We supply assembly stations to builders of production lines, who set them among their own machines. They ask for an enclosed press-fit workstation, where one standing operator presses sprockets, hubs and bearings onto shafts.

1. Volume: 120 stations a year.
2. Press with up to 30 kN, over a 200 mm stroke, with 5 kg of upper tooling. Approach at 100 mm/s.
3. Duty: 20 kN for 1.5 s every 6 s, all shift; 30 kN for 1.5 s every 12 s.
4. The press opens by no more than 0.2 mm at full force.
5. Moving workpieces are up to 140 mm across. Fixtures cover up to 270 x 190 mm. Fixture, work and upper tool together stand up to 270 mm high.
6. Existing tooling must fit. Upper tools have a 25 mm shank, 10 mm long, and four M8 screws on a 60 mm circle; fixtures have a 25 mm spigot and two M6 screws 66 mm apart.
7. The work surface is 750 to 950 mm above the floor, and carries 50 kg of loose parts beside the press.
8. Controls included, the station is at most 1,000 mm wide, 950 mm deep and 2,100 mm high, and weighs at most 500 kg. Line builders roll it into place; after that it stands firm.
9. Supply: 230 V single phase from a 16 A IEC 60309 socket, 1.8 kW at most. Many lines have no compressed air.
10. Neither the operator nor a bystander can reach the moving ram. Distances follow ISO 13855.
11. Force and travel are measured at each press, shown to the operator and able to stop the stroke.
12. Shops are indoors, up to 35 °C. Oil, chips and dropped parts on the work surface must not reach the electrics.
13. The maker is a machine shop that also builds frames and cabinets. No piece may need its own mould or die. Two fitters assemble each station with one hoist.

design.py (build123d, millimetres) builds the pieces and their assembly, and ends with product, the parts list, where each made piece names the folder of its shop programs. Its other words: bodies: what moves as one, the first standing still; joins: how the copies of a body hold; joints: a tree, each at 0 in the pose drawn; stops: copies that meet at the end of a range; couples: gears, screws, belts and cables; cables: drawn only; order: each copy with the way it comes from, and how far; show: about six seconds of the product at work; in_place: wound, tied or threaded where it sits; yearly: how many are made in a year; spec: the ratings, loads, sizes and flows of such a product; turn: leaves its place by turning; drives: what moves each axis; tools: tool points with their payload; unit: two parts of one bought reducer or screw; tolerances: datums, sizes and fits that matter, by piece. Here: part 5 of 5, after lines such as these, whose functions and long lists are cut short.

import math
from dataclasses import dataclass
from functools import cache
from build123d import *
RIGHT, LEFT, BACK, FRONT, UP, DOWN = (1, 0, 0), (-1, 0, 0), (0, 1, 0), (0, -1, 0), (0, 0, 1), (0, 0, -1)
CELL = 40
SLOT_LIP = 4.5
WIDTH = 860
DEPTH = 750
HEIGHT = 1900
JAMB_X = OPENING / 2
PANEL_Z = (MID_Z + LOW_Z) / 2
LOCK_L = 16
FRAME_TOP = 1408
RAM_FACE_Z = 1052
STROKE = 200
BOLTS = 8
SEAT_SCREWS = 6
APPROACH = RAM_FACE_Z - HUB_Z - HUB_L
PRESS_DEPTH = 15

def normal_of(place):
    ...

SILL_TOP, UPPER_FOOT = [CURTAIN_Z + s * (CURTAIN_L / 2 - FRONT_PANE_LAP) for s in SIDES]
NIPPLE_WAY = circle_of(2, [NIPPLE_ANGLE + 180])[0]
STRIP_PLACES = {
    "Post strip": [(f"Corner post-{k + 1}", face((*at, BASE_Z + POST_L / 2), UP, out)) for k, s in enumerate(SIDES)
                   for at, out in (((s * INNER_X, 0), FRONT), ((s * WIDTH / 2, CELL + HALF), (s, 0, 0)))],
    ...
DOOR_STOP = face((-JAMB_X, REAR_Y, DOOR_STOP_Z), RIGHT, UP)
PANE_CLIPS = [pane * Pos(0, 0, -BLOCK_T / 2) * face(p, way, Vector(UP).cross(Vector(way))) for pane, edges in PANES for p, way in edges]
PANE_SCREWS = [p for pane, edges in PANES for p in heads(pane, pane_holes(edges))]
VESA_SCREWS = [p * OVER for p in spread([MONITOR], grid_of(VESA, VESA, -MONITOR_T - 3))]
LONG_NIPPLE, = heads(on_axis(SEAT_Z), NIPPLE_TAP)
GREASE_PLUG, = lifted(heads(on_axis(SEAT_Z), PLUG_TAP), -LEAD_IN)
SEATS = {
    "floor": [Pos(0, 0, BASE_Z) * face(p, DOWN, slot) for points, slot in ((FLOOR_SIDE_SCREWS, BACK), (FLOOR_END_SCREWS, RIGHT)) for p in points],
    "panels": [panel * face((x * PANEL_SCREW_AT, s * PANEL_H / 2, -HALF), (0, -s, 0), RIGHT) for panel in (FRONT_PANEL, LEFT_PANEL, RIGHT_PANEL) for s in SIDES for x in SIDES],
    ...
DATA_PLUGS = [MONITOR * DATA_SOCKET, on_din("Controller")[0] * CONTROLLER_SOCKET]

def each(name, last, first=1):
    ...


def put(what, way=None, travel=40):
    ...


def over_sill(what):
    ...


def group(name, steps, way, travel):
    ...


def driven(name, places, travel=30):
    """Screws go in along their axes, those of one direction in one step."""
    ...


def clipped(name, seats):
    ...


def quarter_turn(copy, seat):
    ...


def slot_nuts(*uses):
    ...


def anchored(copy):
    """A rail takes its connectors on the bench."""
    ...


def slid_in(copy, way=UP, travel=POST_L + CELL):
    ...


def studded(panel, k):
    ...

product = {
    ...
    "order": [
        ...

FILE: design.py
        # Cylinder: built, run in and calibrated on the bench, then hoisted into the head plate by two M8 eyes
        *group("cylinder", [
            put("Barrel-1"), *group("nose", [put("Nose bush-1"), put("Wiper-1", DOWN), put("Buffer-1", UP)], DOWN, 40), put(each("Nose screw", 4), DOWN),
            *group("spindle", [
                put(["Ball screw-1", "Ball nut-1"]), put("Grease nipple-1", BACK), put("Tip ring-1", DOWN), put("Shaft washer-1", DOWN), put("Shaft screw-3", DOWN),
                *group("carrier", [put("Nut carrier-1"), {"put": each("Guide band", 2), "in_place": "opened"}], DOWN, 330), put("Ram-1", DOWN, 170), put(each("Carrier screw", 6), UP, 520),
                put("Thrust cone-1", UP, 240),
                *group("seat", [put("Bearing seat-1"), put("Grease plug-1", normal_of(GREASE_PLUG)), put(["Thrust cup-1", "Buffer-2"], DOWN), put("Taper cup-1", UP)], UP, 250),
                put("Taper cone-1", UP, 180), put("Adjusting ring-1", UP, 160), put("Lock nut-1", UP, 160), put("Load cell-1", UP, 160), put(each("Cell screw", SEAT_SCREWS), UP)], UP, 700),
            put("Guide key-1", BACK), put(each("Key screw", 2), BACK), put("Slot cover-1", BACK), put(["Home switch-1", "Grease nipple-2", "Breather-1"], BACK), put(each("Slot cover screw", 2), BACK),
            *group("long nipple", [put("Bearing nipple-1"), put("Nipple seal-1", NIPPLE_WAY)], normal_of(LONG_NIPPLE), 40),
            put("Tool plate-1", DOWN), put(each("Tool screw", 4), DOWN),
            put("Neck-1", UP, 140), put("Belt case-1", UP, 90), put(each("Case screw", BOLTS), UP, 130), put("Support ring-1", UP, 60), put(["Pulley bearing outer-1", "Pulley bearing inner-1"], UP, 60),
            *group("gear motor", [
                put(["Gearbox case-1", "Gearbox output-1", "Gearbox input-1"]), put(["Motor case-1", "Motor shaft-1"], DOWN, 50), put(each("Motor screw", 4), DOWN), put("Clamp screw-1", BACK, 80),
                put("Drive seat-1", UP, 90), put(each("Gearbox screw", 4), UP)], DOWN, 80),
            put(each("Tension washer", 4), UP), put(each("Tension screw", 4), UP, 50), put("Draw plate-1", BACK), put([*each("Draw plate screw", 2), "Draw screw-1"], BACK),
            put(each("Feather key", 2), RIGHT), put(each("Pulley", 2), UP, 50), put("Belt-1", UP), put(each("Belt keeper", 2), UP), put(each("Shaft screw", 2), UP),
            put("Belt cover-1", UP, 60), put(each("Cover screw", 6), UP, 70)], UP, FRAME_TOP - RAM_FACE_Z + CELL),
        {"put": each("Barrel screw", BOLTS), "path": [[0, 0, -STROKE - CELL], [0, -DEPTH, 0]]},
        put("Conduit-1", UP, 25), put(["Conduit clip-1", "Conduit clip liner-1"], UP, 60), put("Clip screw-7", BACK), put(["Power plug-1", "Encoder plug-1"], RIGHT),
        # Roof and monitor
        *slid_in("Cross rail-5"), *slid_in("Cross rail-6"),
        *group("roof", [
            *slid_in("Side rail-5"), *slid_in("Side rail-6"),
            *group("hanger", [*anchored("Long rail-1"), *slid_in("Monitor upright-1", RIGHT, 340), *slid_in("Monitor upright-2", RIGHT, 190), *slid_in("Monitor rail-1", DOWN, 60)], FRONT, 110)], UP, 400),
        put(each("Corner cap", 2) + each("Rear cap", 2), UP), put(each("Upright cap", 2), DOWN),
        *slot_nuts("monitor", "roof clips"), *clipped("Roof clip", SEATS["roof clips"]), put(each("Clip screw", 6, 5), LEFT), put("Monitor plate-1", FRONT), put(each("Monitor plate screw", 4), FRONT),
        *group("monitor", [put(["Monitor-1", "Monitor screen-1", *each("Monitor grip", 2), "Monitor plug-1", *each("Socket cap", 2)]), put("Monitor mount-1", BACK), *driven("Monitor screw", VESA_SCREWS)], FRONT, 140),
        put(each("Mount screw", 2), BACK), *driven("Data plug", DATA_PLUGS),
        # Guard, controls and door
        *[put(f"{name}-{k + 1}", tuple(Plane(p).x_dir)) for name, places in STRIP_PLACES.items() for k, (_, p) in enumerate(places)],
        *[quarter_turn(f"Pane clip-{k + 1}", p) for k, p in enumerate(PANE_CLIPS)],
        put("Upper front pane-1", UP, HEIGHT - UPPER_FOOT + CELL), put(each("Front pane screw", 8, 3), BACK, 60),  # down between the top rail and the monitor
        put("Rear pane-1", BACK), put("Side pane-1", LEFT), put("Side pane-2", RIGHT), put(["Front roof pane-1", "Rear roof pane-1"], UP), *driven("Pane screw", PANE_SCREWS),
        put(each("Box bracket", 2), FRONT), put(each("Bracket screw", 4), FRONT), put(each("Box base", 2), FRONT, 80), put(each("Box grip", 2), DOWN), put(each("Box screw", 4), UP, 50),
        *group("left lid", [put("Box lid-1"), put(each("Legend plate", 2), UP), *[put([f"Button barrel-{k}", f"Button cap-{k}"], UP) for k in (1, 2)], put(each("Button contacts", 2), DOWN)], UP, 50),
        *group("right lid", [put("Box lid-2"), put(each("Legend plate", 4, 3), UP), put(["Button barrel-3", "Button cap-3"], UP), put(["Stop barrel-1", "Stop head-1"], UP),
                             put(["Button contacts-3", "Stop contacts-1"], DOWN)], UP, 50),
        quarter_turn("Door stop-1", DOOR_STOP), *[put([f"Door bumper-{k}", f"Bumper washer-{k}"], BACK) for k in (1, 2)], put(each("Bumper screw", 2), BACK),
        {"group": "door", "steps": [
            *studded("Door-1", 4), put(each("Door rib", 2), FRONT), *[put([f"Hinge post leaf-{k}", f"Hinge door leaf-{k}"], BACK) for k in (1, 2)], put(each("Door screw", 4), BACK), put(each("Door nut", 4), FRONT),
            put("Lock barrel-1", BACK), put("Lock ring-1", FRONT), put("Lock plug-1", FRONT), put("Lock key-1", BACK)]},  # of the plug, only the cam goes on from inside
        {"put": ["@door"], "turn": {"at": [-JAMB_X - SLOT_LIP, DEPTH - LOCK_L, PANEL_Z], "axis": UP, "angle": 4}, "path": [[12, 0, 0], [0, 60, 0]]},  # cam into the slot, then the hinges onto their post
        put(each("Hinge screw", 4), BACK),
        over_sill(["Nest-1"]), over_sill(each("Nest screw", 2)), over_sill(["Sample shaft-1"]), put("Sample hub-1", UP), put(["Mains plug-1", "Plug contacts-1"], UP),
    ],
    "show": [
        {"move": {"left start": 4, "right start": 4}, "seconds": 0.3},
        {"move": {"ram": -STROKE / 2}, "seconds": 1},
        {"move": {"ram": APPROACH}, "seconds": 1.9},
        {"move": {"ram": APPROACH + PRESS_DEPTH, "sample": -PRESS_DEPTH}, "seconds": 1.2},
        {"move": {"ram": 0}, "seconds": 1.2},
        {"move": {"left start": 0, "right start": 0}, "seconds": 0.4},
    ],
    "tolerances": {"together": [[f"{side} side plate", plate] for side in ("Left", "Right") for plate in ("Head plate", "Foot plate")]},
    "spec": {"size": [WIDTH, None, HEIGHT], "grams": 360000,
             "volts": 230, "watts": 1800, "loads": [{"on": "Bed-1", "newtons": 30000, "way": DOWN}, {"on": "Tool plate-1", "newtons": 30000, "way": UP}]},
}
